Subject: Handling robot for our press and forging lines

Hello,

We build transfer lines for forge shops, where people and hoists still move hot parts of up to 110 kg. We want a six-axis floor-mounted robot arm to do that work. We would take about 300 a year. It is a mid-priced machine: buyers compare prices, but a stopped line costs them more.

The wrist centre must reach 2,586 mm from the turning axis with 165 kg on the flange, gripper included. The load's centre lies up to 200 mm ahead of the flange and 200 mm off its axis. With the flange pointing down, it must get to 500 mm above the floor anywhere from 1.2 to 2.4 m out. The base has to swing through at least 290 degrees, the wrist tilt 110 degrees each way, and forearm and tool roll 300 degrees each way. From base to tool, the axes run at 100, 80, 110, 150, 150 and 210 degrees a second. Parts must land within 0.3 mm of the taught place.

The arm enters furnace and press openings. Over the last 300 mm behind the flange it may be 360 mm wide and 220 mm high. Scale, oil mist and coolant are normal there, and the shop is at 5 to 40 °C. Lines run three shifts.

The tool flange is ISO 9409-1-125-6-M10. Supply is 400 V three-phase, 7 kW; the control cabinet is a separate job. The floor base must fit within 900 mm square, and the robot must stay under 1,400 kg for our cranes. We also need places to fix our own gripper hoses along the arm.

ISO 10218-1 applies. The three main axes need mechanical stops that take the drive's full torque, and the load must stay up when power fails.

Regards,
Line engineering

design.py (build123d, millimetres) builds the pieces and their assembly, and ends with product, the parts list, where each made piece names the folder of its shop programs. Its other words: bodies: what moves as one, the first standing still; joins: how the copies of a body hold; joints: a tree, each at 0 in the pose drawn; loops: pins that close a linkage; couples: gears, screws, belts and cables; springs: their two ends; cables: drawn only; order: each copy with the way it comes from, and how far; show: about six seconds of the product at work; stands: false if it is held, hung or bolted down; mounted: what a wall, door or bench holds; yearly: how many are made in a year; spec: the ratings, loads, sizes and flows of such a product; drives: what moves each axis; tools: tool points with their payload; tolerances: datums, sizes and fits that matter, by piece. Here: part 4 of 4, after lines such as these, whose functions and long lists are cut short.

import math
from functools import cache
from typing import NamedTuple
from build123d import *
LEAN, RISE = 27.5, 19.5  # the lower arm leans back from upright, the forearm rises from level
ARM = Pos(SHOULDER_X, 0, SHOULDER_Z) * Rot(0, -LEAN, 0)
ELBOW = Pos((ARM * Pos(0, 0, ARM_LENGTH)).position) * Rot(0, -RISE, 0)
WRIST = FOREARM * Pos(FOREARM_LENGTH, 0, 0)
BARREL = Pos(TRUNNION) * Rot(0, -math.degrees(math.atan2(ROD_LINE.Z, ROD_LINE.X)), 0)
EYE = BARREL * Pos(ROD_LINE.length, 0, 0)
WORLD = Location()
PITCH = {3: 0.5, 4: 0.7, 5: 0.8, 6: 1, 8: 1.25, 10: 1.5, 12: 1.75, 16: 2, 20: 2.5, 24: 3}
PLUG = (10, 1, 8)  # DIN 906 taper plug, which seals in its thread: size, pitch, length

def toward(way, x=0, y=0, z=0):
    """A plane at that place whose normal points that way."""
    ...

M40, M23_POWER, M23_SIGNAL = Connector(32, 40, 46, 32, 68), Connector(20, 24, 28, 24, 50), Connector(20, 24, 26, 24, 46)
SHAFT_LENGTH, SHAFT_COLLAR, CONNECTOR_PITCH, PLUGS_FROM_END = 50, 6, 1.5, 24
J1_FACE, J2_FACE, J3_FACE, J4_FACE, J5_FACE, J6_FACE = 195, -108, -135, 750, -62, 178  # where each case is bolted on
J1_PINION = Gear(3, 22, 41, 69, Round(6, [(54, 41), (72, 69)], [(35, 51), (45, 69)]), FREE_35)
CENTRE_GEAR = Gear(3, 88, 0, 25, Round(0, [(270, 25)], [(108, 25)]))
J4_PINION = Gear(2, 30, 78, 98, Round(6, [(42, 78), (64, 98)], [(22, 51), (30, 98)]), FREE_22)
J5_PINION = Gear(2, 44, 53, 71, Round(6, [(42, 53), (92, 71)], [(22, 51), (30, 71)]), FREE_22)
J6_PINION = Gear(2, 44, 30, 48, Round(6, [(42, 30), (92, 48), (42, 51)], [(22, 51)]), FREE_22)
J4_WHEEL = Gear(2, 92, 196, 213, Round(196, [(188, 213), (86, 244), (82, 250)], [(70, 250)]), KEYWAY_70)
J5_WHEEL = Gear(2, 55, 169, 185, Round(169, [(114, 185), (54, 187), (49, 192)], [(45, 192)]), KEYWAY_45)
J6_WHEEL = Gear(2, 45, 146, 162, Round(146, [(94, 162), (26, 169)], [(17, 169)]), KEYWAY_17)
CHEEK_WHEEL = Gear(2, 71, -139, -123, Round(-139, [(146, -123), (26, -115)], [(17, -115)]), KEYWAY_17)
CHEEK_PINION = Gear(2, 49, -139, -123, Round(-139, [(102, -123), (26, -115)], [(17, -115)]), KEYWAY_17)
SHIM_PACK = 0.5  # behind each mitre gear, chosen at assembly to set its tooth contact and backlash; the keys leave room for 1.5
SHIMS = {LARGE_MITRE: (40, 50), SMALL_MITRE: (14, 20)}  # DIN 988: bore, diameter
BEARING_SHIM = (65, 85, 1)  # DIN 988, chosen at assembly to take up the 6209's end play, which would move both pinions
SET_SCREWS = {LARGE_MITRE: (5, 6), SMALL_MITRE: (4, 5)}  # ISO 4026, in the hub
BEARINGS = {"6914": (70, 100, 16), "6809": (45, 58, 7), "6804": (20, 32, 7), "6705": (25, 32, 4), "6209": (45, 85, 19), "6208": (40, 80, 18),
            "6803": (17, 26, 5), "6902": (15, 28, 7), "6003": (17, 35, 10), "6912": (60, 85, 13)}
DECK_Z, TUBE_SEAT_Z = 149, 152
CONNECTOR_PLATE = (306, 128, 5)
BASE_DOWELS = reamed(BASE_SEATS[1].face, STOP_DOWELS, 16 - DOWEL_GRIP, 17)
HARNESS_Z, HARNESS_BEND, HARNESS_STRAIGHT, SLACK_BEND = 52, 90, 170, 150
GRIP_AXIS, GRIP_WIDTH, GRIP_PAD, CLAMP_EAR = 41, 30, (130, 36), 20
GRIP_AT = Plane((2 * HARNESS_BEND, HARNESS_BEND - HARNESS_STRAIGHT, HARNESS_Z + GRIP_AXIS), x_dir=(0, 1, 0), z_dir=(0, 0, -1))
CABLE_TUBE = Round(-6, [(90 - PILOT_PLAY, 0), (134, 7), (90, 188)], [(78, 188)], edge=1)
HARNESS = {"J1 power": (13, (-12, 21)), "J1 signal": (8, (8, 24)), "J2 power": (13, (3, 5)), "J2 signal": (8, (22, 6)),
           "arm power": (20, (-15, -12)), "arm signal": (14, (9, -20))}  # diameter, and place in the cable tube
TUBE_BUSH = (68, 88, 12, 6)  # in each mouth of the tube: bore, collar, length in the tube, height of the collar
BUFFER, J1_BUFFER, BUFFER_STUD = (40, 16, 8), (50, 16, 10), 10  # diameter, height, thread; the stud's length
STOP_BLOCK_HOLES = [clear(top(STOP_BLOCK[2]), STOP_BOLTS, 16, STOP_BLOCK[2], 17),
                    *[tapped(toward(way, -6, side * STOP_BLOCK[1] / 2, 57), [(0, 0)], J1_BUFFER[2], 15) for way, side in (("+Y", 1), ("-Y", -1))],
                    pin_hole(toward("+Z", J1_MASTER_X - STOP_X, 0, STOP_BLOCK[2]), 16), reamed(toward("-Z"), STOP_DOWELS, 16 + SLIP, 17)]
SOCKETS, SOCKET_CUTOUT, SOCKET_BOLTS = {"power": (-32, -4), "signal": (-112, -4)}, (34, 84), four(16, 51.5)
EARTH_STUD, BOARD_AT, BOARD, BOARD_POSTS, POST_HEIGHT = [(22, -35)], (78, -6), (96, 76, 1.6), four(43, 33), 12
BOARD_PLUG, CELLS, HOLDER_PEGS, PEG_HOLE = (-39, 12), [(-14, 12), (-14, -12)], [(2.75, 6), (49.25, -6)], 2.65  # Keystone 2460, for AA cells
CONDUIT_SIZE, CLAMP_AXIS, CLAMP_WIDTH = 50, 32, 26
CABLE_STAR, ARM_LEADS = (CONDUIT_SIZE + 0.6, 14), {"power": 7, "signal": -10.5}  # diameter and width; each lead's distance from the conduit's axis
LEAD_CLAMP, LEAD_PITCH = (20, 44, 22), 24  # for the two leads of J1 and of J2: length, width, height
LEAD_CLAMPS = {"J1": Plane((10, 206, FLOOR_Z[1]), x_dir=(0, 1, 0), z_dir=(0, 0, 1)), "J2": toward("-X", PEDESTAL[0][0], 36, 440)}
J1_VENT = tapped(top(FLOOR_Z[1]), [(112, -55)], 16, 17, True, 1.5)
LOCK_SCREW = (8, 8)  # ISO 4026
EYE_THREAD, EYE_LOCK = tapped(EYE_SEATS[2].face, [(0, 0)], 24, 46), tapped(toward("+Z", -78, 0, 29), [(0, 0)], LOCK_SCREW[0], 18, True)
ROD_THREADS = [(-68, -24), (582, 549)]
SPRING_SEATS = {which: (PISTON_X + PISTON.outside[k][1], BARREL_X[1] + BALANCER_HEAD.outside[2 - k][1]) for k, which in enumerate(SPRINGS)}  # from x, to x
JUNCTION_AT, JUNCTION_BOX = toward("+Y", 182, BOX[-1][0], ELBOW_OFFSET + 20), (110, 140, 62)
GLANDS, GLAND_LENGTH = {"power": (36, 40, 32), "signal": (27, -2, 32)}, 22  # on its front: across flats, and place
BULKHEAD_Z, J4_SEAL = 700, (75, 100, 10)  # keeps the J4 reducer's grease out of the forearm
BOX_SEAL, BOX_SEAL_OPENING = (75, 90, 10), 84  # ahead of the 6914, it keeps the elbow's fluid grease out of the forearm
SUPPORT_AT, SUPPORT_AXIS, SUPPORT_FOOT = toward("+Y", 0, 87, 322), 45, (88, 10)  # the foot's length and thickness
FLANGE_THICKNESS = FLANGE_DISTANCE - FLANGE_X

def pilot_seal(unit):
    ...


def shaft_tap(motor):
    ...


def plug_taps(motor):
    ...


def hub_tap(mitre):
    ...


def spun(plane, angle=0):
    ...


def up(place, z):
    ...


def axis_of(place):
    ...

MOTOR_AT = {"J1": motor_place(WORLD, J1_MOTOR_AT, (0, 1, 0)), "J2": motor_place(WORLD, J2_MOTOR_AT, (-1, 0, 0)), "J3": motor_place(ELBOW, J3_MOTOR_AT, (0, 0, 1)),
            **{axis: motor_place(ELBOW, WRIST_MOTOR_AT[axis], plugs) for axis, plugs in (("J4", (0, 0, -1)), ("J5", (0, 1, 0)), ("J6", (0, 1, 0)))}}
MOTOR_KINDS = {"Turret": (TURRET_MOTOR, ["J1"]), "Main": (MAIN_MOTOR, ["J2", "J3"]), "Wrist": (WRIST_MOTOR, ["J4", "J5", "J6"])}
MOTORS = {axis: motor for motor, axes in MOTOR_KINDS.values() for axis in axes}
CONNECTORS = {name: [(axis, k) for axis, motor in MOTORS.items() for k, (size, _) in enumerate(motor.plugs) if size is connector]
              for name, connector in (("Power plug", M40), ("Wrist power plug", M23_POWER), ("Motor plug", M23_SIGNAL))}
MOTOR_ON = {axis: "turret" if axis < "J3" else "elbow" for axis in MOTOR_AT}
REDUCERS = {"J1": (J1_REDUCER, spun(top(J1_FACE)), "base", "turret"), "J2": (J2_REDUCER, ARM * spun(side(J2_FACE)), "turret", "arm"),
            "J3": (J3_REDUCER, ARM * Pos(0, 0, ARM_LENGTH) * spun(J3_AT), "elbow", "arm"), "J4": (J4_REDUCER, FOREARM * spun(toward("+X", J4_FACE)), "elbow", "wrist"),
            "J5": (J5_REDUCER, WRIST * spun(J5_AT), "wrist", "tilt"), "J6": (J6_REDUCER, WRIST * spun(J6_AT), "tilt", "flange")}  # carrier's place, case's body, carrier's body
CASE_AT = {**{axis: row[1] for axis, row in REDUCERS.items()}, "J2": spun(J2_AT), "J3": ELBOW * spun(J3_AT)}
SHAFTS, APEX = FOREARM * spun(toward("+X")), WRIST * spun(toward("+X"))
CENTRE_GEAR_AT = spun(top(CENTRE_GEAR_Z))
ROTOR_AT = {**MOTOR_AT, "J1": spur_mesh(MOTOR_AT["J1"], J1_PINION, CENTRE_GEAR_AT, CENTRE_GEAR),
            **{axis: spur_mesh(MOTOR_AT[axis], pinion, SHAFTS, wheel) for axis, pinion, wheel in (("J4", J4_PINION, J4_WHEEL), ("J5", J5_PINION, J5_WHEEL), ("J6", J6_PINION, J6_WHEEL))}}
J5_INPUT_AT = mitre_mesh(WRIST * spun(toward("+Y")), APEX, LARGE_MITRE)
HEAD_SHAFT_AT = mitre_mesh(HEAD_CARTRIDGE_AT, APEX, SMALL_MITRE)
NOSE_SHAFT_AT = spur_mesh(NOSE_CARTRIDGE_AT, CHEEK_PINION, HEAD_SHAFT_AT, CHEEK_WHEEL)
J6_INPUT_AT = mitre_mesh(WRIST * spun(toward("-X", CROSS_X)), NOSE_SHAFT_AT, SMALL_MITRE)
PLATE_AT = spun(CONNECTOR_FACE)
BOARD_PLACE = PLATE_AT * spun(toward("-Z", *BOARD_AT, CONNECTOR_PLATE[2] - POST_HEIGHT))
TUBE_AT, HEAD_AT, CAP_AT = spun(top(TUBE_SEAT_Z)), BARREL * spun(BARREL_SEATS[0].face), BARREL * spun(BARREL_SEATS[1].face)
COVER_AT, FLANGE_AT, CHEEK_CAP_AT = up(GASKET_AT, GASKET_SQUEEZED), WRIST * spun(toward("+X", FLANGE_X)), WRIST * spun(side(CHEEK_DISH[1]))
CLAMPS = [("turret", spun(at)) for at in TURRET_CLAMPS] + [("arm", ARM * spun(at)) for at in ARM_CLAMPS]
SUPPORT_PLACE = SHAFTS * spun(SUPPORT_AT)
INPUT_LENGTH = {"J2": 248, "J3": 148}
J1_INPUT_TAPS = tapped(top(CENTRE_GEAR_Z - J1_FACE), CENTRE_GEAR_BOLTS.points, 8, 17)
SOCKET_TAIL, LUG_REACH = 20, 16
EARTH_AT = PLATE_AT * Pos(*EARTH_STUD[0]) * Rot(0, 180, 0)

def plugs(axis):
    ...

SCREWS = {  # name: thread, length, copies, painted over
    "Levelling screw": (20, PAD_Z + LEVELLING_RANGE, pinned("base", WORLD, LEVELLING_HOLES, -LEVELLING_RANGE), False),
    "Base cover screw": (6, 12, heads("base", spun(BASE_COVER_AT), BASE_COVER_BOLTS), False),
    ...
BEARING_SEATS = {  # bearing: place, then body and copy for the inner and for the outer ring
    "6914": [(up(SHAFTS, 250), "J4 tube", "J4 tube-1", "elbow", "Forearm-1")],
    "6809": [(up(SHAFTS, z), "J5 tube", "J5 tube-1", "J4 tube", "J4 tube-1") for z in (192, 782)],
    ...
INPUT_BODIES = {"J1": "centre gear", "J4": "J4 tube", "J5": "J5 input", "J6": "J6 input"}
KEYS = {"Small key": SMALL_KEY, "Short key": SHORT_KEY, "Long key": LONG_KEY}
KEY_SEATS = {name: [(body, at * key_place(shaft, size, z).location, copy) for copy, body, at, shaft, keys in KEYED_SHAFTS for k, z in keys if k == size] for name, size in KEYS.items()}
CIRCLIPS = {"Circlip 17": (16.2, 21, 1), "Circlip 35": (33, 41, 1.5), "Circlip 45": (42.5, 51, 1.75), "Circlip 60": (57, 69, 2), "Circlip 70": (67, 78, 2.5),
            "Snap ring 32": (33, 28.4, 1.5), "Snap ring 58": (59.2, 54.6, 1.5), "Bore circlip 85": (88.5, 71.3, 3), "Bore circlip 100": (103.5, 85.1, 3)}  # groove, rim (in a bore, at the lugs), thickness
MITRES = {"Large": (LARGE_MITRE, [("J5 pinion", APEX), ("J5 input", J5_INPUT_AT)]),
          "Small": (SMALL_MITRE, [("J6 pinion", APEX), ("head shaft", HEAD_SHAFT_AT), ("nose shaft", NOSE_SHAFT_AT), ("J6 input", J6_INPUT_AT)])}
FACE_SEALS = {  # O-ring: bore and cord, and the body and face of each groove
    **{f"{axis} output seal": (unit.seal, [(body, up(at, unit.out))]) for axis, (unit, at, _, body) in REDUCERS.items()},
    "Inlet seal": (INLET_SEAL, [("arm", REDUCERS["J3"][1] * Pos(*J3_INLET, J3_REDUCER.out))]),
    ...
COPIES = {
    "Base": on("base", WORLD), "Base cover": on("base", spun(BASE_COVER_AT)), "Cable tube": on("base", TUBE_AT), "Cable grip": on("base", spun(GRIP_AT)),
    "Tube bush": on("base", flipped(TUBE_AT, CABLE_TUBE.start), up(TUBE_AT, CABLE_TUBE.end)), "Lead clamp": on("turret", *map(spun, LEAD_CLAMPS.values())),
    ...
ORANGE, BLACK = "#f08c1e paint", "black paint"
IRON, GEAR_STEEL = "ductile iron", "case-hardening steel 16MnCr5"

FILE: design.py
MADE = {  # material and finish; 42CrMo4 is bought quenched and tempered
    "Base": (IRON, BLACK), **dict.fromkeys(["Turret", "Lower arm", "Elbow housing", "Forearm", "Collar", "Balancer barrel", "Balancer head", "Rod eye"], (IRON, ORANGE)),
    **dict.fromkeys(["Wrist housing", "Tilt body", "Wrist cheek"], ("cast steel", ORANGE)),
    **dict.fromkeys(["Cheek cap", "Gear cover", "Rear cap"], ("aluminium 6061-T6", ORANGE)),
    **dict.fromkeys(["Centre gear", "J1 pinion", "J4 pinion", "J5 pinion", "J6 pinion", "J4 wheel", "J5 wheel", "J6 wheel", "Cheek wheel", "Cheek pinion"], (GEAR_STEEL, "steel")),
    **dict.fromkeys(["J4 tube", "J5 tube", "J6 shaft", "J5 pinion tube", "J6 pinion shaft", "Cross shaft"], ("alloy steel 42CrMo4", "steel")),
    **dict.fromkeys(["Head cartridge", "Nose cartridge"], ("steel C45", "steel")), "Piston": (IRON, "cast iron"), "Cable tube": ("steel C45", "blackened steel"),
    **dict.fromkeys(["Trunnion pin", "Rod pin"], (GEAR_STEEL, ORANGE)), **dict.fromkeys(["Outer spring", "Middle spring", "Inner spring"], ("spring steel", "blackened steel")),
    "Tool flange": ("alloy steel 42CrMo4", "blackened steel"), "Rod": ("alloy steel 42CrMo4", "chrome"), "Guide bush": ("phosphor bronze", "bronze"),
    "Stop pin": ("alloy steel 42CrMo4", ORANGE), "Stop block": ("steel C45", BLACK), "Connector plate": ("mild steel S235", "zinc steel"),
    "Pad plate": ("mild steel S235", "zinc steel"), "Cover gasket": ("rubber NBR", "black rubber"), "Battery board": ("FR4", "green plastic"), "Base cover": ("mild steel S235", BLACK),
}
REDUCER_DATA = {"J1": ("hollow cycloidal reducer 4000 Nm", 31, 55), "J2": ("cycloidal reducer 5000 Nm", 23, 43), "J3": ("cycloidal reducer 4400 Nm", 13, 37),
                "J4": ("hollow cycloidal reducer 980 Nm", 7, 11), "J5": ("cycloidal reducer 900 Nm", 3.6, 6.2), "J6": ("cycloidal reducer 500 Nm", 2.6, 3.2)}  # name; kg of case and carrier
MOTOR_DATA = {"Turret": ("4.5 kW 28.6 Nm", 28), "Main": ("5.5 kW 35 Nm", 33), "Wrist": ("2.5 kW 12 Nm", 11)}  # rating, kg


def xyz(vector):
    return [round(v, 4) for v in vector]


def threads(*patterns):
    return [{"male": False, "d": holes.size, "pitch": holes.pitch, "from": xyz(place.position), "to": xyz(up(place, -holes.depth).position)}
            for holes in patterns if holes.kind == "tapped" for place in holes.places]


def stud(d, z0, z1, fine=0):
    return {"male": True, "d": d, "pitch": fine or PITCH[d], "from": [0, 0, z0], "to": [0, 0, z1]}


def bought(name, finish="steel", material="steel C45", **more):
    return {"bought": name, "finish": finish, "material": material, **more}


def names(name, *numbers):
    return [f"{name}-{k}" for k in numbers or range(1, len(COPIES[name]) + 1)]


PIECES = {name: {"folder": name.lower().replace(" ", "_"), "material": material, "finish": finish} for name, (material, finish) in MADE.items()}
PIECES["Rod"]["threads"] = [stud(24, *span) for span in ROD_THREADS]
PIECES["Rod eye"]["threads"] = threads(EYE_THREAD, EYE_LOCK)
PIECES |= {name: {"bought": f"ISO4762 M{d}x{length}", "finish": ORANGE if painted else "blackened steel"} for name, (d, length, _, painted) in SCREWS.items()}
for axis, (name, case_kg, carrier_kg) in REDUCER_DATA.items():
    unit = REDUCERS[axis][0]
    name = f"{name}, ratio {unit.ratio}, with main bearings{', input bearings' if unit.bearing else ''} and output seal"
    PIECES |= {f"{axis} reducer case": bought(name, BLACK if axis == "J1" else ORANGE, grams=round(1000 * case_kg)),
               f"{axis} reducer carrier": bought(name, {"J1": "blackened steel", "J4": ORANGE, "J6": "blackened steel"}.get(axis, "steel"), grams=round(1000 * carrier_kg), threads=threads(*unit.taps)),
               f"{axis} reducer input": bought(name, threads=threads(J1_INPUT_TAPS) if axis == "J1" else []),
               f"{axis} reducer seal": {"bought": "ORING {}x{}".format(*pilot_seal(unit))}}
    PIECES |= {f"{axis} input bearing {which}": bought(name, material="bearing steel 100Cr6") for which in ("inner", "outer") if unit.bearing}
for kind, (rating, kg) in MOTOR_DATA.items():
    motor = MOTOR_KINDS[kind][0]
    name = f"AC servo motor 400 V {rating}, 3000 rpm at most, with shaft seal, 24 V brake, absolute encoder and PTC thermal protector"
    PIECES |= {f"{kind} motor": bought(name, BLACK, "aluminium 6061-T6", grams=750 * kg, threads=threads(*plug_taps(motor))),
               f"{kind} motor shaft": bought(name, grams=250 * kg, threads=threads(shaft_tap(motor)))}
PIECES |= {name: {"bought": "ORING {}x{}".format(*seal)} for name, (seal, _) in FACE_SEALS.items()}
for code, sizes in BEARINGS.items():
    name = f"BEARING {code}" if code in ("6003", "6803", "6804", "6902") else "sealed ball bearing {} {}x{}x{}".format(code, *sizes)
    PIECES |= {f"Bearing {code} {which}": bought(name, material="bearing steel 100Cr6") for which in ("inner", "outer")}
for size, (mitre, _) in MITRES.items():
    PIECES |= {f"{size} mitre gear": bought("hardened mitre gear, module {}, {} teeth".format(*mitre), material=GEAR_STEEL, threads=threads(hub_tap(mitre))),
               f"{size} shim": bought("shim ring DIN 988 {}x{}x{}".format(*SHIMS[mitre], SHIM_PACK), material="spring steel"),
               f"{size} set screw": {"bought": "ISO4026 M{}x{}".format(*SET_SCREWS[mitre])}}
PIECES |= {name: bought("parallel key DIN 6885 A {}x{}x{}".format(*size)) for name, size in KEYS.items()}
RING_KINDS = {"Circlip": "circlip DIN 471", "Bore": "circlip DIN 472", "Snap": "flat snap ring for bores SB"}
PIECES |= {name: bought(f"{RING_KINDS[name.split()[0]]} {name.split()[-1]}x{sizes[2]}", "blackened steel", "spring steel", flexible=True) for name, sizes in CIRCLIPS.items()}
PIECES |= {name: bought("taper screw plug DIN 906 M10x1", finish, threads=[stud(PLUG[0], 0, -PLUG[2], PLUG[1])]) for name, finish in (("Grease plug", ORANGE), ("Black grease plug", "blackened steel"))}
PIECES |= {name: bought(f"keyed right-angle motor connector {rating}", "nickel", "zinc", grams=grams, threads=[stud(connector.thread, 0, -8, CONNECTOR_PITCH)])
           for name, connector, rating, grams in (("Power plug", M40, "M40, 630 V 75 A", 450), ("Wrist power plug", M23_POWER, "M23, 8 poles, 630 V 30 A", 160),
                                                  ("Motor plug", M23_SIGNAL, "M23, 17 poles, 125 V 7 A", 150))}
PIECES |= {
    "Panel socket": bought("heavy-duty modular panel connector, size 16 B, keyed, with one locking lever and flange gasket, 690 V 40 A", "dark grey paint", "aluminium A380", grams=300),
    "Board post": {"bought": f"STANDOFF M3x{POST_HEIGHT}"}, "Board screw": {"bought": "ISO7045 M3x6"},
    "Tube seal": bought("radial lip seal 90x110x12", "black rubber", "rubber NBR"), "Cheek seal": bought("radial lip seal 68x85x8", "black rubber", "rubber NBR"),
    "J4 tube seal": bought("radial lip seal {}x{}x{}".format(*J4_SEAL), "black rubber", "rubber NBR"), "Lock screw": {"bought": "ISO4026 M{}x{}".format(*LOCK_SCREW), "finish": ORANGE},
    "Gear box seal": bought("radial lip seal {}x{}x{}".format(*BOX_SEAL), "black rubber", "rubber NBR"),
    "Cable star": bought(f"slit strain-relief insert for leads of 20 and 14, {CONDUIT_SIZE} across", "black rubber", "rubber NBR"),
    "Cable grip": bought("split strain-relief clamp with a rubber insert for six leads", "black plastic", "PA6"),
    "Tube bush": bought("split push-in cable bush with a rounded throat, 78 x 68", "black plastic", "PA6"),
    "Lead clamp": bought("twin cable clamp for leads of 13 and 8", "black plastic", "PA6"),
    "Conduit support": bought(f"split support with a foot for corrugated conduit, {CONDUIT_SIZE} across", "black plastic", "PA6"),
    "Rod wiper": bought("rod wiper seal 50x60x6", "black rubber", "rubber NBR"),
    "Vent plug": bought("breather screw plug M16x1.5 with sealing ring", "blackened steel", threads=[stud(J1_VENT.size, 0, -8, J1_VENT.pitch)]),
    "Conduit clamp": bought(f"split support for corrugated conduit, {CONDUIT_SIZE} across", "black plastic", "PA6"),
    "Junction box": bought("die-cast terminal box IP65, 690 V 57 A, with glands and earth terminal", BLACK, "aluminium A380", grams=1300),
    "Earth lock washer": bought("serrated lock washer DIN 6798 A 6.4", "zinc steel", "spring steel"), "Earth nut": {"bought": "ISO4032 M6"},
    "Earth lug": bought("ring lug DIN 46234 6-6", "nickel", "copper"),
    "Rod nut": {"bought": "ISO4032 M24"}, "Lock nut": {"bought": "ISO4035 M24"},
    **{f"Pivot bearing {which}": bought("sealed spherical plain bearing GE 35 UK-2RS with PTFE fabric", material="bearing steel 100Cr6") for which in ("inner", "outer")},
    "Bearing shim": bought("shim ring DIN 988 {}x{}x{}".format(*BEARING_SHIM), material="spring steel"),
    "Turret shaft washer": bought("washer DIN 440 M12"), "Wrist shaft washer": bought("washer DIN 440 M8"),
    "Dowel 16": {"bought": "ISO2338 16x32"}, "Dowel 12": {"bought": "ISO2338 12x24"}, "Dowel 8": {"bought": "ISO2338 8x18"},
    **{name: bought("polyurethane buffer {}x{} with M{} stud".format(*sizes), "black rubber", "TPU", grams=grams, threads=[stud(sizes[2], 0, -BUFFER_STUD)])
       for name, sizes, grams in (("Buffer", BUFFER, 50), ("J1 buffer", J1_BUFFER, 80))},
}

BODIES = {"base": []}
for name, rows in COPIES.items():
    for copy, (body, _) in zip(names(name), rows):
        BODIES.setdefault(body, []).append(copy)

# Only the ring that turns under the load is pressed: the inner one on an m5 shaft, or on the 6912 and the balancer's pivots the outer one in its bore. The other ring slides.
# Shoulders and circlips locate each shaft; the 6208, the 6705, the 6912 and the front 6809 float. Dowels are m6, drawn at their nominal size.
PRESSED = [
    *((f"Bearing {code} outer-{k}", row[4]) if code == "6912" else (f"Bearing {code} inner-{k}", row[2]) for code, rows in BEARING_SEATS.items() for k, row in enumerate(rows, 1)),
    *((f"{name}-{k}", row[2]) for name, rows in KEY_SEATS.items() for k, row in enumerate(rows, 1)),
    *zip(names("Dowel 12"), [f"J{k} reducer carrier-1" for k in (1, 2, 3)] + ["Tilt body-1"] * 2),
    *zip(names("Dowel 8"), [f"J{k} reducer carrier-1" for k in (4, 5, 6)] + ["Forearm-1", "Collar-1"]),
    *zip(names("Pivot bearing outer"), ["Balancer barrel-1"] * 2 + ["Rod eye-1"]),
    *((copy, "Balancer head-1") for copy in names("Guide bush") + names("Rod wiper")), *((copy, "Connector plate-1") for copy in names("Board post")),
    *((copy, "Base-1") for copy in names("Dowel 16")), *((copy, "Cable tube-1") for copy in names("Tube bush")),
    ("Tube seal-1", "Turret-1"), ("J4 tube seal-1", "Forearm-1"), ("Gear box seal-1", "Forearm-1"), ("Cheek seal-1", "Tilt body-1"), ("Cable star-1", "Conduit clamp-1"),
]


def hinge(name, parent, moves, place, **more):
    return {"name": name, "type": "hinge", "on": parent, "moves": moves, "at": xyz(place.position), "axis": list(axis_of(place)), **more}


def braked(axis):
    """J5 and J6 run in any pose, and nothing has to move first; "after" only holds the other axes still while one of them is run through"""
    return {other: 0 for other in MOTORS if other != axis}


def across(frame, y):
    return frame * spun(toward("+Y", y=y))


ELBOW_BEND = LEAN - RISE  # how far J3 stands below its zero
# The ranges are the controller's. Just beyond them J1 to J3 meet their buffers, and the tilt body meets the wrist's neck; J4 and J6 have no stop.
JOINTS = [
    hinge("J1", "base", "turret", CASE_AT["J1"], range=[-165, 165]),
    hinge("J2", "turret", "arm", across(ARM, J2_FACE), range=[LEAN - 50, LEAN + 85]),
    hinge("J3", "arm", "elbow", across(ELBOW, J3_FACE), range=[-150 - ELBOW_BEND, 80 - ELBOW_BEND]),
    hinge("J4", "elbow", "wrist", CASE_AT["J4"], range=[-360, 360]),
    hinge("J5", "wrist", "tilt", across(WRIST, 0), range=[-125, 125], after=braked("J5")),
    hinge("J6", "tilt", "flange", CASE_AT["J6"], range=[-360, 360], after=braked("J6")),
    hinge("trunnion", "turret", "barrel", across(BARREL, 0), range=[-34, 6]),
    {"name": "balancer rod", "type": "slide", "on": "barrel", "moves": "rod", "at": xyz(HEAD_AT.position), "axis": list(axis_of(HEAD_AT)), "range": [-60, 160]},
    *(hinge(f"{axis} rotor", MOTOR_ON[axis], f"{axis} rotor", ROTOR_AT[axis]) for axis in MOTORS),
    # The J5 tube runs in the J4 tube, the J6 shaft in the J5 tube and the J6 pinion in the J5 pinion; their turns are counted from the housing
    *(hinge(body, parent, body, up(place, z)) for body, parent, place, z in (
        ("centre gear", "turret", CENTRE_GEAR_AT, -20), ("J4 tube", "elbow", SHAFTS, 258), ("J5 tube", "elbow", SHAFTS, 195), ("J6 shaft", "elbow", SHAFTS, 172),
        ("J5 pinion", "wrist", APEX, -61), ("J6 pinion", "wrist", APEX, -42), ("J5 input", "wrist", J5_INPUT_AT, -70), ("head shaft", "wrist", HEAD_SHAFT_AT, -45),
        ("cheek wheel", "tilt", HEAD_SHAFT_AT, -128), ("nose shaft", "tilt", NOSE_SHAFT_AT, -45), ("J6 input", "tilt", J6_INPUT_AT, -60))),
]
# The first loop is the rod pin. The other three are the two splines and a key: each pair turns as one shaft, which is how J4 carries J5 and J6 round, and J5 carries J6.
LOOPS = [{"between": ["rod", "arm"], "at": xyz(EYE.position), "axis": [0, 1, 0]},
         *({"between": pair, "at": xyz((place * Pos(radius, 0, z)).position), "axis": list(axis_of(place))} for pair, place, radius, z in (
             (["J5 tube", "J5 pinion"], APEX, 18, -323), (["J6 shaft", "J6 pinion"], APEX, 7.2, -364), (["head shaft", "cheek wheel"], HEAD_SHAFT_AT, 9, -127)))]


def couple(follows, drive, ratio, follower, driver, **more):
    return {"follows": follows, "drive": drive, "ratio": ratio, "between": [follower, driver], **more}


COUPLES = [
    *(couple(follows, axis, way * REDUCERS[axis][0].ratio, f"{axis} reducer input-1", f"{axis} reducer carrier-1", unit=True)
      for axis, follows, way in (("J1", "centre gear", 1), ("J2", "J2 rotor", -1), ("J3", "J3 rotor", 1), ("J4", "J4 tube", 1), ("J5", "J5 input", 1), ("J6", "J6 input", -1))),
    couple("J1 rotor", "centre gear", CENTRE_GEAR.teeth / J1_PINION.teeth, "J1 pinion-1", "Centre gear-1"),
    *(couple(f"{axis} rotor", shaft, -wheel.teeth / pinion.teeth, f"{axis} pinion-1", f"{axis} wheel-1")
      for axis, shaft, wheel, pinion in (("J4", "J4 tube", J4_WHEEL, J4_PINION), ("J5", "J5 tube", J5_WHEEL, J5_PINION), ("J6", "J6 shaft", J6_WHEEL, J6_PINION))),
    couple("J5 pinion", "J5 input", -1, *names("Large mitre gear")), couple("nose shaft", "J6 input", -1, *names("Small mitre gear", 3, 4)),
    couple("cheek wheel", "nose shaft", -CHEEK_PINION.teeth / CHEEK_WHEEL.teeth, "Cheek wheel-1", "Cheek pinion-1"),
    couple("J6 pinion", "head shaft", -1, *names("Small mitre gear", 1, 2)),
]


def motor_copy(axis, part=""):
    return next(f"{kind} motor{part}-{axes.index(axis) + 1}" for kind, (_, axes) in MOTOR_KINDS.items() if axis in axes)


# Rated and peak torque: the lesser of the reducer's rating and motor x ratio x efficiency (0.85; 0.8 and 0.75 through the wrist). Both peak at 2.5 times their rating, but the drive caps J5 at 1500, three quarters of what the screws between cheek and tilt body hold.
DRIVES = [{"joint": axis, "by": [motor_copy(axis), motor_copy(axis, " shaft")], "rated": rated, "peak": peak, "speed": speed, "brake": True, **more}
          for axis, rated, peak, speed, more in (
              ("J1", 3950, 9900, 100, {}), ("J2", 5000, 12500, 80, {}), ("J3", 4400, 11000, 110, {}),
              ("J4", 980, 2450, 150, {}), ("J5", 900, 1500, 150, {"with": "J4"}), ("J6", 500, 1250, 210, {"with": "J5"}))]


def put(pieces, way=None, travel=150):
    """A step of the order. way: the direction that it comes from, or 1 or -1 along the first copy's own z."""
    pieces = [copy for piece in ([pieces] if isinstance(pieces, str) else pieces) for copy in (names(piece) if piece in COPIES else [piece])]
    if way is None:
        return {"put": pieces}
    if isinstance(way, int):
        name, _, number = pieces[0].rpartition("-")
        way = axis_of(COPIES[name][int(number) - 1][1]) * way
    return {"put": pieces, "from": list(Vector(way)), "travel": travel}


def each(name, *numbers, way=1, travel=40):
    return [put(copy, way, travel) for copy in names(name, *numbers)]


def screw_in(name, *numbers):
    return put(names(name, *numbers), 1, SCREWS[name][1] + 45)


def stand_in(name, middle):
    """Each screw is stood in its hole from the side; a straight driver then reaches it along the link."""
    outward = lambda place: axis_of(place).cross(place.position - middle.position).cross(axis_of(place)).normalized()
    return [{"put": [copy], "path": [list(axis_of(place) * (SCREWS[name][1] + 2)), list(200 * outward(place))]} for copy, (_, place) in zip(names(name), COPIES[name])]


def group(name, steps, way, travel):
    return [{"group": name, "steps": steps}, put("@" + name, way, travel)]


def bearing(code, number, way, travel):
    return put([f"Bearing {code} inner-{number}", f"Bearing {code} outer-{number}"], way, travel)


def pivot(number):
    return put([f"Pivot bearing inner-{number}", f"Pivot bearing outer-{number}"], 1, 50)


def fit_mitre(size, number, key):
    return [put(f"{size} shim-{number}", 1, 40), put(key, 1, 40), put(f"{size} mitre gear-{number}", 1, 40), put(f"{size} set screw-{number}", 1, 30)]


def fit_reducer(axis, *more, travel=250):
    parts = ("case", "carrier") if axis in INPUT_LENGTH else ("case", "carrier", "input")
    rings = [f"{axis} input bearing {which}" for which in ("inner", "outer") if axis in INPUT_BODIES]
    steps = [put([f"{axis} reducer {part}" for part in parts] + rings), put(f"{axis} reducer seal", -1, 60), put(f"{axis} output seal", 1, 40), *more,
             *each(*(("Dowel 12", int(axis[1])) if axis < "J4" else ("Dowel 8", int(axis[1]) - 3)))]
    return [*group(f"{axis} reducer", steps, axis_of(CASE_AT[axis]), travel), screw_in(f"{axis} case screw")]


def fit_motor(axis):
    """Each motor goes in, and comes out again, with its pinion or input gear on it."""
    kind, _, k = motor_copy(axis).partition(" motor-")
    steps = [put([motor_copy(axis), motor_copy(axis, " shaft")]), put(motor_copy(axis, " seal"), 1, 70),
             put([f"{name}-{n}" for name, rows in CONNECTORS.items() for n, row in enumerate(rows, 1) if row[0] == axis], 1, 30)]
    if axis in INPUT_LENGTH:
        steps += [put(f"{axis} reducer input", 1, 70), screw_in(f"{axis} input screw")]
    else:
        steps += [put(f"{axis} pinion", 1, 70), put(f"{kind} shaft washer-{k}", 1, 60), screw_in("J1 pinion screw" if axis == "J1" else "Wrist pinion screw", int(k))]
    return [*group(f"{axis} motor", steps, -axis_of(MOTOR_AT[axis]), INPUT_LENGTH.get(axis, 100) + 30), screw_in(f"{axis} motor screw")]


def cartridge(name, k):
    return [put(f"Cross shaft-{k}"), bearing("6003", 2 * k, 1, 50), put(name, -1, 120), bearing("6003", 2 * k - 1, -1, 50),
            *each("Small key", 2 * k + 1), *fit_mitre("Small", k + 1, f"Small key-{2 * k + 2}")]


AHEAD, NEAR, FAR, ABOVE = axis_of(SHAFTS), Vector(0, -1, 0), Vector(0, 1, 0), Vector(0, 0, 1)
ALONG_ROD = axis_of(HEAD_AT)
ORDER = [
    put("Base"), screw_in("Levelling screw"), *each("Black grease plug", 1), put("Tube flange seal", 1, 70),
    *group("cable tube", [put("Cable tube"), *each("Tube bush")], ABOVE, 80), screw_in("Tube screw"),
    put("Cable grip", 1, 110), screw_in("Grip screw"), put("Base cover", 1, 20), screw_in("Base cover screw"), *fit_reducer("J1"),
    put("Centre gear", 1, 80), screw_in("Centre gear screw"),
    put("Dowel 16", 1, 40), *group("stop", [put("Stop block"), *each("J1 buffer")], ABOVE, 100), screw_in("Stop block screw"),
    *group("connector plate", [put("Connector plate"), put("Board post", -1, 30), put("Battery board", 1, 30), put("Board screw", 1, 30), put("Panel socket", 1, 60),
                               screw_in("Socket screw"), screw_in("Earth stud"), *(put(f"Earth {part}", 1, 20) for part in ("lock washer", "lug", "nut"))], axis_of(PLATE_AT), 150), screw_in("Connector plate screw"),
    *group("turret", [put("Turret"), put("Tube seal", 1, 80), put("Stop pin", 1, 60), *each("Lock screw", 1), *each("Grease plug", 1, 2)], ABOVE, 150), screw_in("Turret screw"),
    put("Vent plug", 1, 30), *each("Lead clamp"), *each("Lead clamp screw", travel=60), *fit_motor("J1"), *fit_reducer("J2"), *fit_motor("J2"),
    *group("lower arm", [put("Lower arm"), *each("Buffer", 1, 2), *each("Grease plug", 3), put("Pad plate", 1, 30), screw_in("Pad screw")], NEAR, 200),
    screw_in("Shoulder screw M12"), screw_in("Shoulder screw M16"),
    *group("elbow", [put("Elbow housing"), *fit_reducer("J3", put("Inlet seal", 1, 20)), *fit_motor("J3"), *each("Buffer", 3, 4), *each("Grease plug", 4, 5, 6)], FAR, 150),
    screw_in("Elbow screw M12"), screw_in("Elbow screw M16"), put("Forearm seal", 1, 30),
    *group("forearm", [
        put("Forearm"), *each("Dowel 8", 4), *each("Grease plug", 7), put("J4 tube", 1, 600), put("Gear box seal", 1, 100), bearing("6914", 1, -1, 90), put("Bore circlip 100", -1, 90), put("J4 tube seal", 1, 120),
        *each("Long key", travel=20), put("J4 wheel", -1, 90), put("Circlip 70-1", -1, 20),
        *group("J5 tube", [put("J5 tube"), bearing("6809", 2, 1, 40)], AHEAD, 650),
        bearing("6809", 1, -1, 50), put("Snap ring 58", -1, 50), *each("Short key", 1), put("J5 wheel", -1, 50), put("Circlip 45-1", -1, 20),
        *group("J6 shaft", [put("J6 shaft"), bearing("6705", 1, 1, 30)], AHEAD, 700),
        bearing("6804", 1, -1, 50), put("Snap ring 32", -1, 50), *each("Small key", 1), put("J6 wheel", -1, 50), put("Circlip 17-1", -1, 20)], AHEAD, 150),
    *stand_in("Forearm screw", SHAFTS), *fit_reducer("J4"), put("Circlip 70-2", 1, 70), put("Collar", 1, 60), screw_in("Collar screw"), *each("Dowel 8", 5), *each("Grease plug", 8),
    # The wrist goes on before its head is filled and before the wrist motors: a driver reaches its screws, and the long shafts turn freely into the splines.
    *group("wrist", [
        put("Wrist housing"), *each("Grease plug", 9, 10), put("Neck seal", 1, 20),
        *group("pinion shafts", [
            put("J5 pinion tube"), bearing("6208", 1, 1, 60), *fit_mitre("Large", 1, "Short key-2"), bearing("6209", 1, -1, 170), put("Circlip 45-2", -1, 150),
            *group("inner pinion", [put("J6 pinion shaft"), bearing("6902", 1, 1, 50), *fit_mitre("Small", 1, "Small key-2")], AHEAD, 400),
            bearing("6803", 1, -1, 60), put("Circlip 17-2", -1, 50)], -AHEAD, 230),
        put("Bearing shim", -1, 180), put("Bore circlip 85", -1, 180)], AHEAD, 230),
    screw_in("Wrist screw"), put("Cartridge seal", 1, 20), *group("head cartridge", cartridge("Head cartridge", 1), FAR, 80), screw_in("Head cartridge screw"),
    *fit_reducer("J5", *fit_mitre("Large", 2, "Short key-3"), travel=80),
    *group("tilt body", [
        put("Tilt body"), put("Cheek seal", NEAR, 30), *each("Dowel 12", 4, 5), *each("Grease plug", 11, 12),
        *group("nose cartridge", cartridge("Nose cartridge", 2), FAR, 140), screw_in("Nose cartridge screw"), *fit_reducer("J6", *fit_mitre("Small", 4, "Small key-7"), travel=80)], FAR, 260),
    bearing("6912", 1, -1, 70), put("Circlip 60", -1, 50), put("Wrist cheek", NEAR, 80), screw_in("Cheek screw M8"), screw_in("Cheek screw M12"),
    *each("Grease plug", 13), put("Cheek cap", 1, 40), screw_in("Cheek cap screw"),
    put("Cheek wheel", -1, 50), put("Cheek pinion", -1, 50), *each("Circlip 17", 3, 4, way=-1), put("Cover gasket", 1, 30), put("Gear cover", 1, 30), screw_in("Cover screw"), *each("Grease plug", 14, 15),
    put("Tool flange", 1, 40), screw_in("Flange screw"), *each("Black grease plug", 2),
    *fit_motor("J6"), *fit_motor("J5"), *fit_motor("J4"), put("Junction box", 1, 40), screw_in("Junction box screw"), put("Conduit support", 1, 40), screw_in("Support screw"),
    *each("Conduit clamp", travel=110), *(screw_in("Clamp screw", 2 * k - 1, 2 * k) for k in range(1, 6)), put("Cable star", 1, 30),
    # The balancer is shut in a guarded press. Unpinned, its piston rests on the barrel's floor; a jack in place of the rear cap pushes the eye out to its pin,
    # with the lower arm 7.5 degrees forward. The order shows the springs at their fitted length and the arm as it stands here
    *group("balancer", [
        put("Balancer barrel"), pivot(1), pivot(2), put("Rear cap", 1, 30), screw_in("Rear cap screw"),
        *group("spring pack", [
            put("Rod"), put("Piston", -1, 100), put("Rod nut", 1, 130), put("Lock nut", 1, 130), put("Inner spring", 1, 750), put("Middle spring", 1, 750), put("Outer spring", 1, 750),
            *group("head", [put("Balancer head"), put("Guide bush-1", -1, 60), put("Guide bush-2", 1, 60), put("Rod wiper", 1, 20)], ALONG_ROD, 400),
            *group("eye", [put("Rod eye"), pivot(3)], ALONG_ROD, 60), *each("Lock screw", 2)], ALONG_ROD, 600),
        screw_in("Head screw")], Vector(-1, 0, 1).normalized(), 500),
    *each("Trunnion pin", travel=100), screw_in("Trunnion screw", *range(1, 7)), screw_in("Trunnion screw", *range(7, 13)),
    put("Rod pin", 1, 140), screw_in("Rod pin screw"), put("Circlip 35", -1, 20),
]


def traced(stations):
    """stations: body, frame, point and, where it matters, the direction there; elsewhere it heads from the last point to the next."""
    points = [(frame * Pos(*point)).position for _, frame, point, *_ in stations]
    for k, (body, frame, _, *way) in enumerate(stations):
        heading = (frame * Pos(*way[0])).position - frame.position if way else (points[k + 1] - points[k]).normalized() + (points[k] - points[k - 1]).normalized()
        yield body, points[k], heading.normalized()


def cable(diameter, finish, *stations):
    return {"d": diameter, "finish": finish, "through": [[body, xyz(point), xyz(heading)] for body, point, heading in traced(stations)]}


def run(body, frame, *points):
    return [(body, frame, *(point if isinstance(point[0], tuple) else (point,))) for point in points]


def beside(stations, offset):
    """A way that keeps to one side of another, without twist."""
    aside = Vector(0, 1, 0)
    for body, point, heading in traced(stations):
        aside = (aside - heading * aside.dot(heading)).normalized()
        yield body, WORLD, tuple(point + aside * offset), tuple(heading)


def to_plug(axis, k):
    connector = MOTORS[axis].plugs[k][0]
    return [(MOTOR_ON[axis], plugs(axis)[k], (connector.reach, 0, connector.height), (-1, 0, 0))]

def through_clamp(k, way=1):
    return [(CLAMPS[k][0], CLAMPS[k][1], (x * way, 0, CLAMP_AXIS), (way, 0, 0)) for x in (-16, 16)]


def through_lead_clamp(axis, k):
    return [("turret", spun(LEAD_CLAMPS[axis]), (x * (LEAD_CLAMP[0] / 2 + 1), (0.5 - k) * LEAD_PITCH, LEAD_CLAMP[2] / 2), (1, 0, 0)) for x in (-1, 1)]


def bend(place, radius, angle, about):
    """Every 45 degrees along an arc that turns the place's z toward its x (about y) or toward its y (about x)."""
    centre, sign = (Pos(radius, 0), 1) if about == "y" else (Pos(0, radius), -1)
    turns = [math.copysign(a, angle) * sign for a in range(45, abs(angle) + 1, 45)]
    return [place * centre * (Rot(0, a, 0) if about == "y" else Rot(a, 0, 0)) * centre.inverse() for a in turns]


# The bundle in the base, z along it: a slack loop that lets the connector plate be drawn out, the grip, and the free length up to the cable tube
IN_GRIP = spun(GRIP_AT) * spun(toward("+X", z=GRIP_AXIS), 180)
HALF_TURN = bend(up(IN_GRIP, HARNESS_STRAIGHT), HARNESS_BEND, 180, "y")
BUNDLE = [*bend(up(IN_GRIP, -GRIP_WIDTH / 2), SLACK_BEND, -180, "y")[::-1], *(up(IN_GRIP, z) for z in (-GRIP_WIDTH / 2, GRIP_WIDTH / 2, HARNESS_STRAIGHT)),
          *HALF_TURN, *bend(HALF_TURN[-1], HARNESS_BEND, 90, "x")]
LEAD_WAYS = {  # place along its socket, and the way over the turret before and after its clamp
    "J1 power": (26, [(-10, 56, 380), (-5, 140, 367)], [(-38, 282, 398)]),
    "J1 signal": (26, [(14, 58, 400), (20, 134, 372)], [(-29, 289, 412)]),
    "J2 power": (0, [(47, -4, 390), (153, -27, 420)], [(205, 199, 521)]),
    "J2 signal": (0, [(59, 8, 375), (156, -15, 439)], [(219, 201, 556)]),
    # The arm's leads keep low and inboard of the balancer's head, which dips toward them as the lower arm leans back.
    "arm power": (-26, [(-30, -14, 369), (-69, -25, 391), (-151, -71, 371)], []),
    "arm signal": (-26, [(-2, -27, 360), (-30, -43, 375), (-97, -74, 356)], []),
}
GLAND_WAYS = {"power": [(332, 154, 303), (305, 169, 257)], "signal": [(301, 159, 300)]}  # from the conduit's end
J4_WAYS = [[*(((72, y, 260), (0, -1, 0)) for y in (100, -5)), (41, -102, 239)],
           [*(((54, y, 260), (0, -1, 0)) for y in (100, -5)), (32, -57, 240)]]  # between the J5 and J6 motors to the J4 motor's two plugs


def through_j1(name):
    """From a panel socket through the grip, round under the base's deck and up the cable tube."""
    (x, y), (u, v), (along_socket, over_turret, _) = HARNESS[name][1], SOCKETS[name.split()[1]], LEAD_WAYS[name]
    return [("base", PLATE_AT, (u, v + along_socket, CONNECTOR_PLATE[2] - SOCKET_TAIL), (0, 0, -1)), *(("base", place, (x, y, 0), (0, 0, 1)) for place in BUNDLE),
            *run("turret", WORLD, ((x, y, TUBE_SEAT_Z + CABLE_TUBE.end - TUBE_BUSH[2]), (0, 0, 1)), *over_turret)]


def to_gland(kind):
    return [*run("elbow", ELBOW, *GLAND_WAYS[kind]), ("elbow", ELBOW * spun(JUNCTION_AT), (JUNCTION_BOX[0] / 2 + GLAND_LENGTH, *GLANDS[kind][1:]), (-1, 0, 0))]


def from_junction(row, k):
    return [("elbow", ELBOW * spun(JUNCTION_AT), (-JUNCTION_BOX[0] / 2, -48 + 32 * row, 18 + 26 * k), (-1, 0, 0))]


# Supply, all from the cabinet through the two panel sockets:
#   400 V three-phase from six drives: J1 to J3 up to 16.5 A rated, limited to 38 A peak, 4 x 4 mm2; J4 to J6 7 A rated, 18 A peak, but J5 limited to 10.8 A for its 1500 Nm, 4 x 1.5 mm2; the fourth core is the earth
#   24 V, 1.2 A for each brake, from the drives' brake outputs, on a pair in each power lead; the two-channel stop circuit in the cabinet cuts drives and brakes
#   5 V, 0.2 A for each encoder, with its data pair and the thermistor pair, in each signal lead, to the drives' feedback inputs
#   3.6 V, 0.1 mA for each encoder's turn counter, from the battery board, behind its diodes and fuse, through the signal socket
# J1 and J2 have leads of their own. Those of J3 to J6 run as two bundles in the conduit and the lower arm to the junction box on the elbow.
MAIN_POWER, POWER, SIGNAL, CONDUIT = (13, "orange plastic"), (11, "orange plastic"), (8, "orange plastic"), (CONDUIT_SIZE, "black plastic")
KINDS = ("power", "signal")
LOWER_CONDUIT = [*through_clamp(0, -1),
                 *run("turret", WORLD, (-298, -112, 355), (-353, -200, 317), (-344, -291, 310), (-281, -369, 335)), *through_clamp(1), *through_clamp(2),
                 *run("turret", WORLD, (86, -390, 329), (203, -372, 306), (315, -350, 343), (378, -335, 448)),
                 *run("arm", ARM, (-5, -332, -60), (-1, -295, 69)), *through_clamp(3), *run("arm", ARM, ((0, -276, 222), (0, 0, 1)))]
UPPER_CONDUIT = [*run("arm", ARM, ((0, -277, 930), (0, 0, 1))), *through_clamp(4),
                 *run("elbow", ELBOW, (9, -290, -22), (44, -324, 82), (123, -319, 190), (219, -278, 278), (286, -181, 368)),
                 *(("elbow", SUPPORT_PLACE, (x, 0, SUPPORT_AXIS), (1, 0, 0)) for x in (-16, 16)), *run("elbow", ELBOW, ((322, 112, 360), (0, 4, -3)))]
CABLES = [
    cable(3, "black rubber", *run("base", BOARD_PLACE, ((*BOARD_PLUG, BOARD[2]), (0, 0, 1))), *run("base", PLATE_AT, (8, 5, -30), (-74, 8, -35), ((SOCKETS["signal"][0] + 10, 9, CONNECTOR_PLATE[2] - SOCKET_TAIL), (0, 0, 1)))),
    cable(4, "green plastic", *run("base", EARTH_AT, ((0, LUG_REACH - 3, 3.7), (0, 1, 0))), *run("base", PLATE_AT, (20, 5, -18), (-2, 27, -37), ((SOCKETS["power"][0] + 10, 32, CONNECTOR_PLATE[2] - SOCKET_TAIL), (0, 0, 1)))),
    *(cable(HARNESS[f"{axis} {kind}"][0], POWER[1], *through_j1(f"{axis} {kind}"), *through_lead_clamp(axis, k), *run("turret", WORLD, *LEAD_WAYS[f"{axis} {kind}"][2]), *to_plug(axis, k))
      for axis in ("J1", "J2") for k, kind in enumerate(KINDS)),
    *(cable(HARNESS[f"arm {kind}"][0], POWER[1], *through_j1(f"arm {kind}"), *beside(LOWER_CONDUIT + run("arm", ARM, ((0, -272, 570), (0, 0, 1))) + UPPER_CONDUIT, offset), *to_gland(kind))
      for kind, offset in ARM_LEADS.items()),
    cable(*CONDUIT, *run(*CLAMPS[0], ((0, 0, CLAMP_AXIS), (-1, 0, 0))), *LOWER_CONDUIT[1:]), cable(*CONDUIT, *UPPER_CONDUIT),
    *(cable(*lead, *from_junction(0, k), *to_plug("J5", k)) for k, lead in enumerate((POWER, SIGNAL))),
    *(cable(*lead, *from_junction(2, k), *to_plug("J6", k)) for k, lead in enumerate((POWER, SIGNAL))),
    cable(*MAIN_POWER, *from_junction(3, 0), *run("elbow", ELBOW, (66, 148, 201), (32, 185, 134)), *to_plug("J3", 0)),
    cable(*SIGNAL, *from_junction(3, 1), *run("elbow", ELBOW, (91, 182, 213), (22, 189, 141)), *to_plug("J3", 1)),
    *(cable(*lead, *from_junction(1, k), *run("elbow", ELBOW, *J4_WAYS[k]), *to_plug("J4", k)) for k, lead in enumerate((POWER, SIGNAL))),
]

product = {
    "name": "SR165 six-axis robot", "yearly": 300, "pieces": PIECES, "bodies": BODIES, "joins": [[a, b, "press"] for a, b in PRESSED],
    "joints": JOINTS, "loops": LOOPS, "couples": COUPLES, "drives": DRIVES,
    "springs": [{"copy": f"{which.title()} spring-1", "from": ["rod", xyz((BARREL * Pos(x0, 0, 0)).position)], "to": ["barrel", xyz((BARREL * Pos(x1, 0, 0)).position)]}
                for which, (x0, x1) in SPRING_SEATS.items()],
    "cables": CABLES, "order": ORDER,
    "tools": [{"on": "Tool flange-1", "at": xyz(up(FLANGE_AT, FLANGE_THICKNESS).position), "payload_kg": 165}],
    "stands": False, "mounted": ["Base-1"],
    # Both dowels of the stop block take the blow, along their line, so both holes are round, F8 in the block, and their places are held close.
    "tolerances": {piece: {"features": [{"at": xyz((place * Pos(0, 0, -holes.depth / 2)).position), "position": 0.02} for place in holes.places]}
                   for piece, holes in (("Base", BASE_DOWELS), ("Stop block", STOP_BLOCK_HOLES[-1]))},
    "show": [
        {"move": {"J1": -50, "J2": 65, "J3": -10, "J4": 0, "J5": 55, "J6": 0}, "seconds": 1.5},
        {"move": {"J1": 0, "J2": 25, "J3": -25, "J4": 90, "J5": -70, "J6": 120}, "seconds": 1.5},
        {"move": {"J1": 55, "J2": 72, "J3": -20, "J4": 0, "J5": 58, "J6": 200}, "seconds": 1.5},
        {"move": {"J1": 0, "J2": 0, "J3": 0, "J4": 0, "J5": 0, "J6": 0}, "seconds": 1.5}],
    "spec": {"grams": 1250000, "volts": 400, "watts": 7000, "mates": [["Tool flange-1", "PCD 125"]]},
}
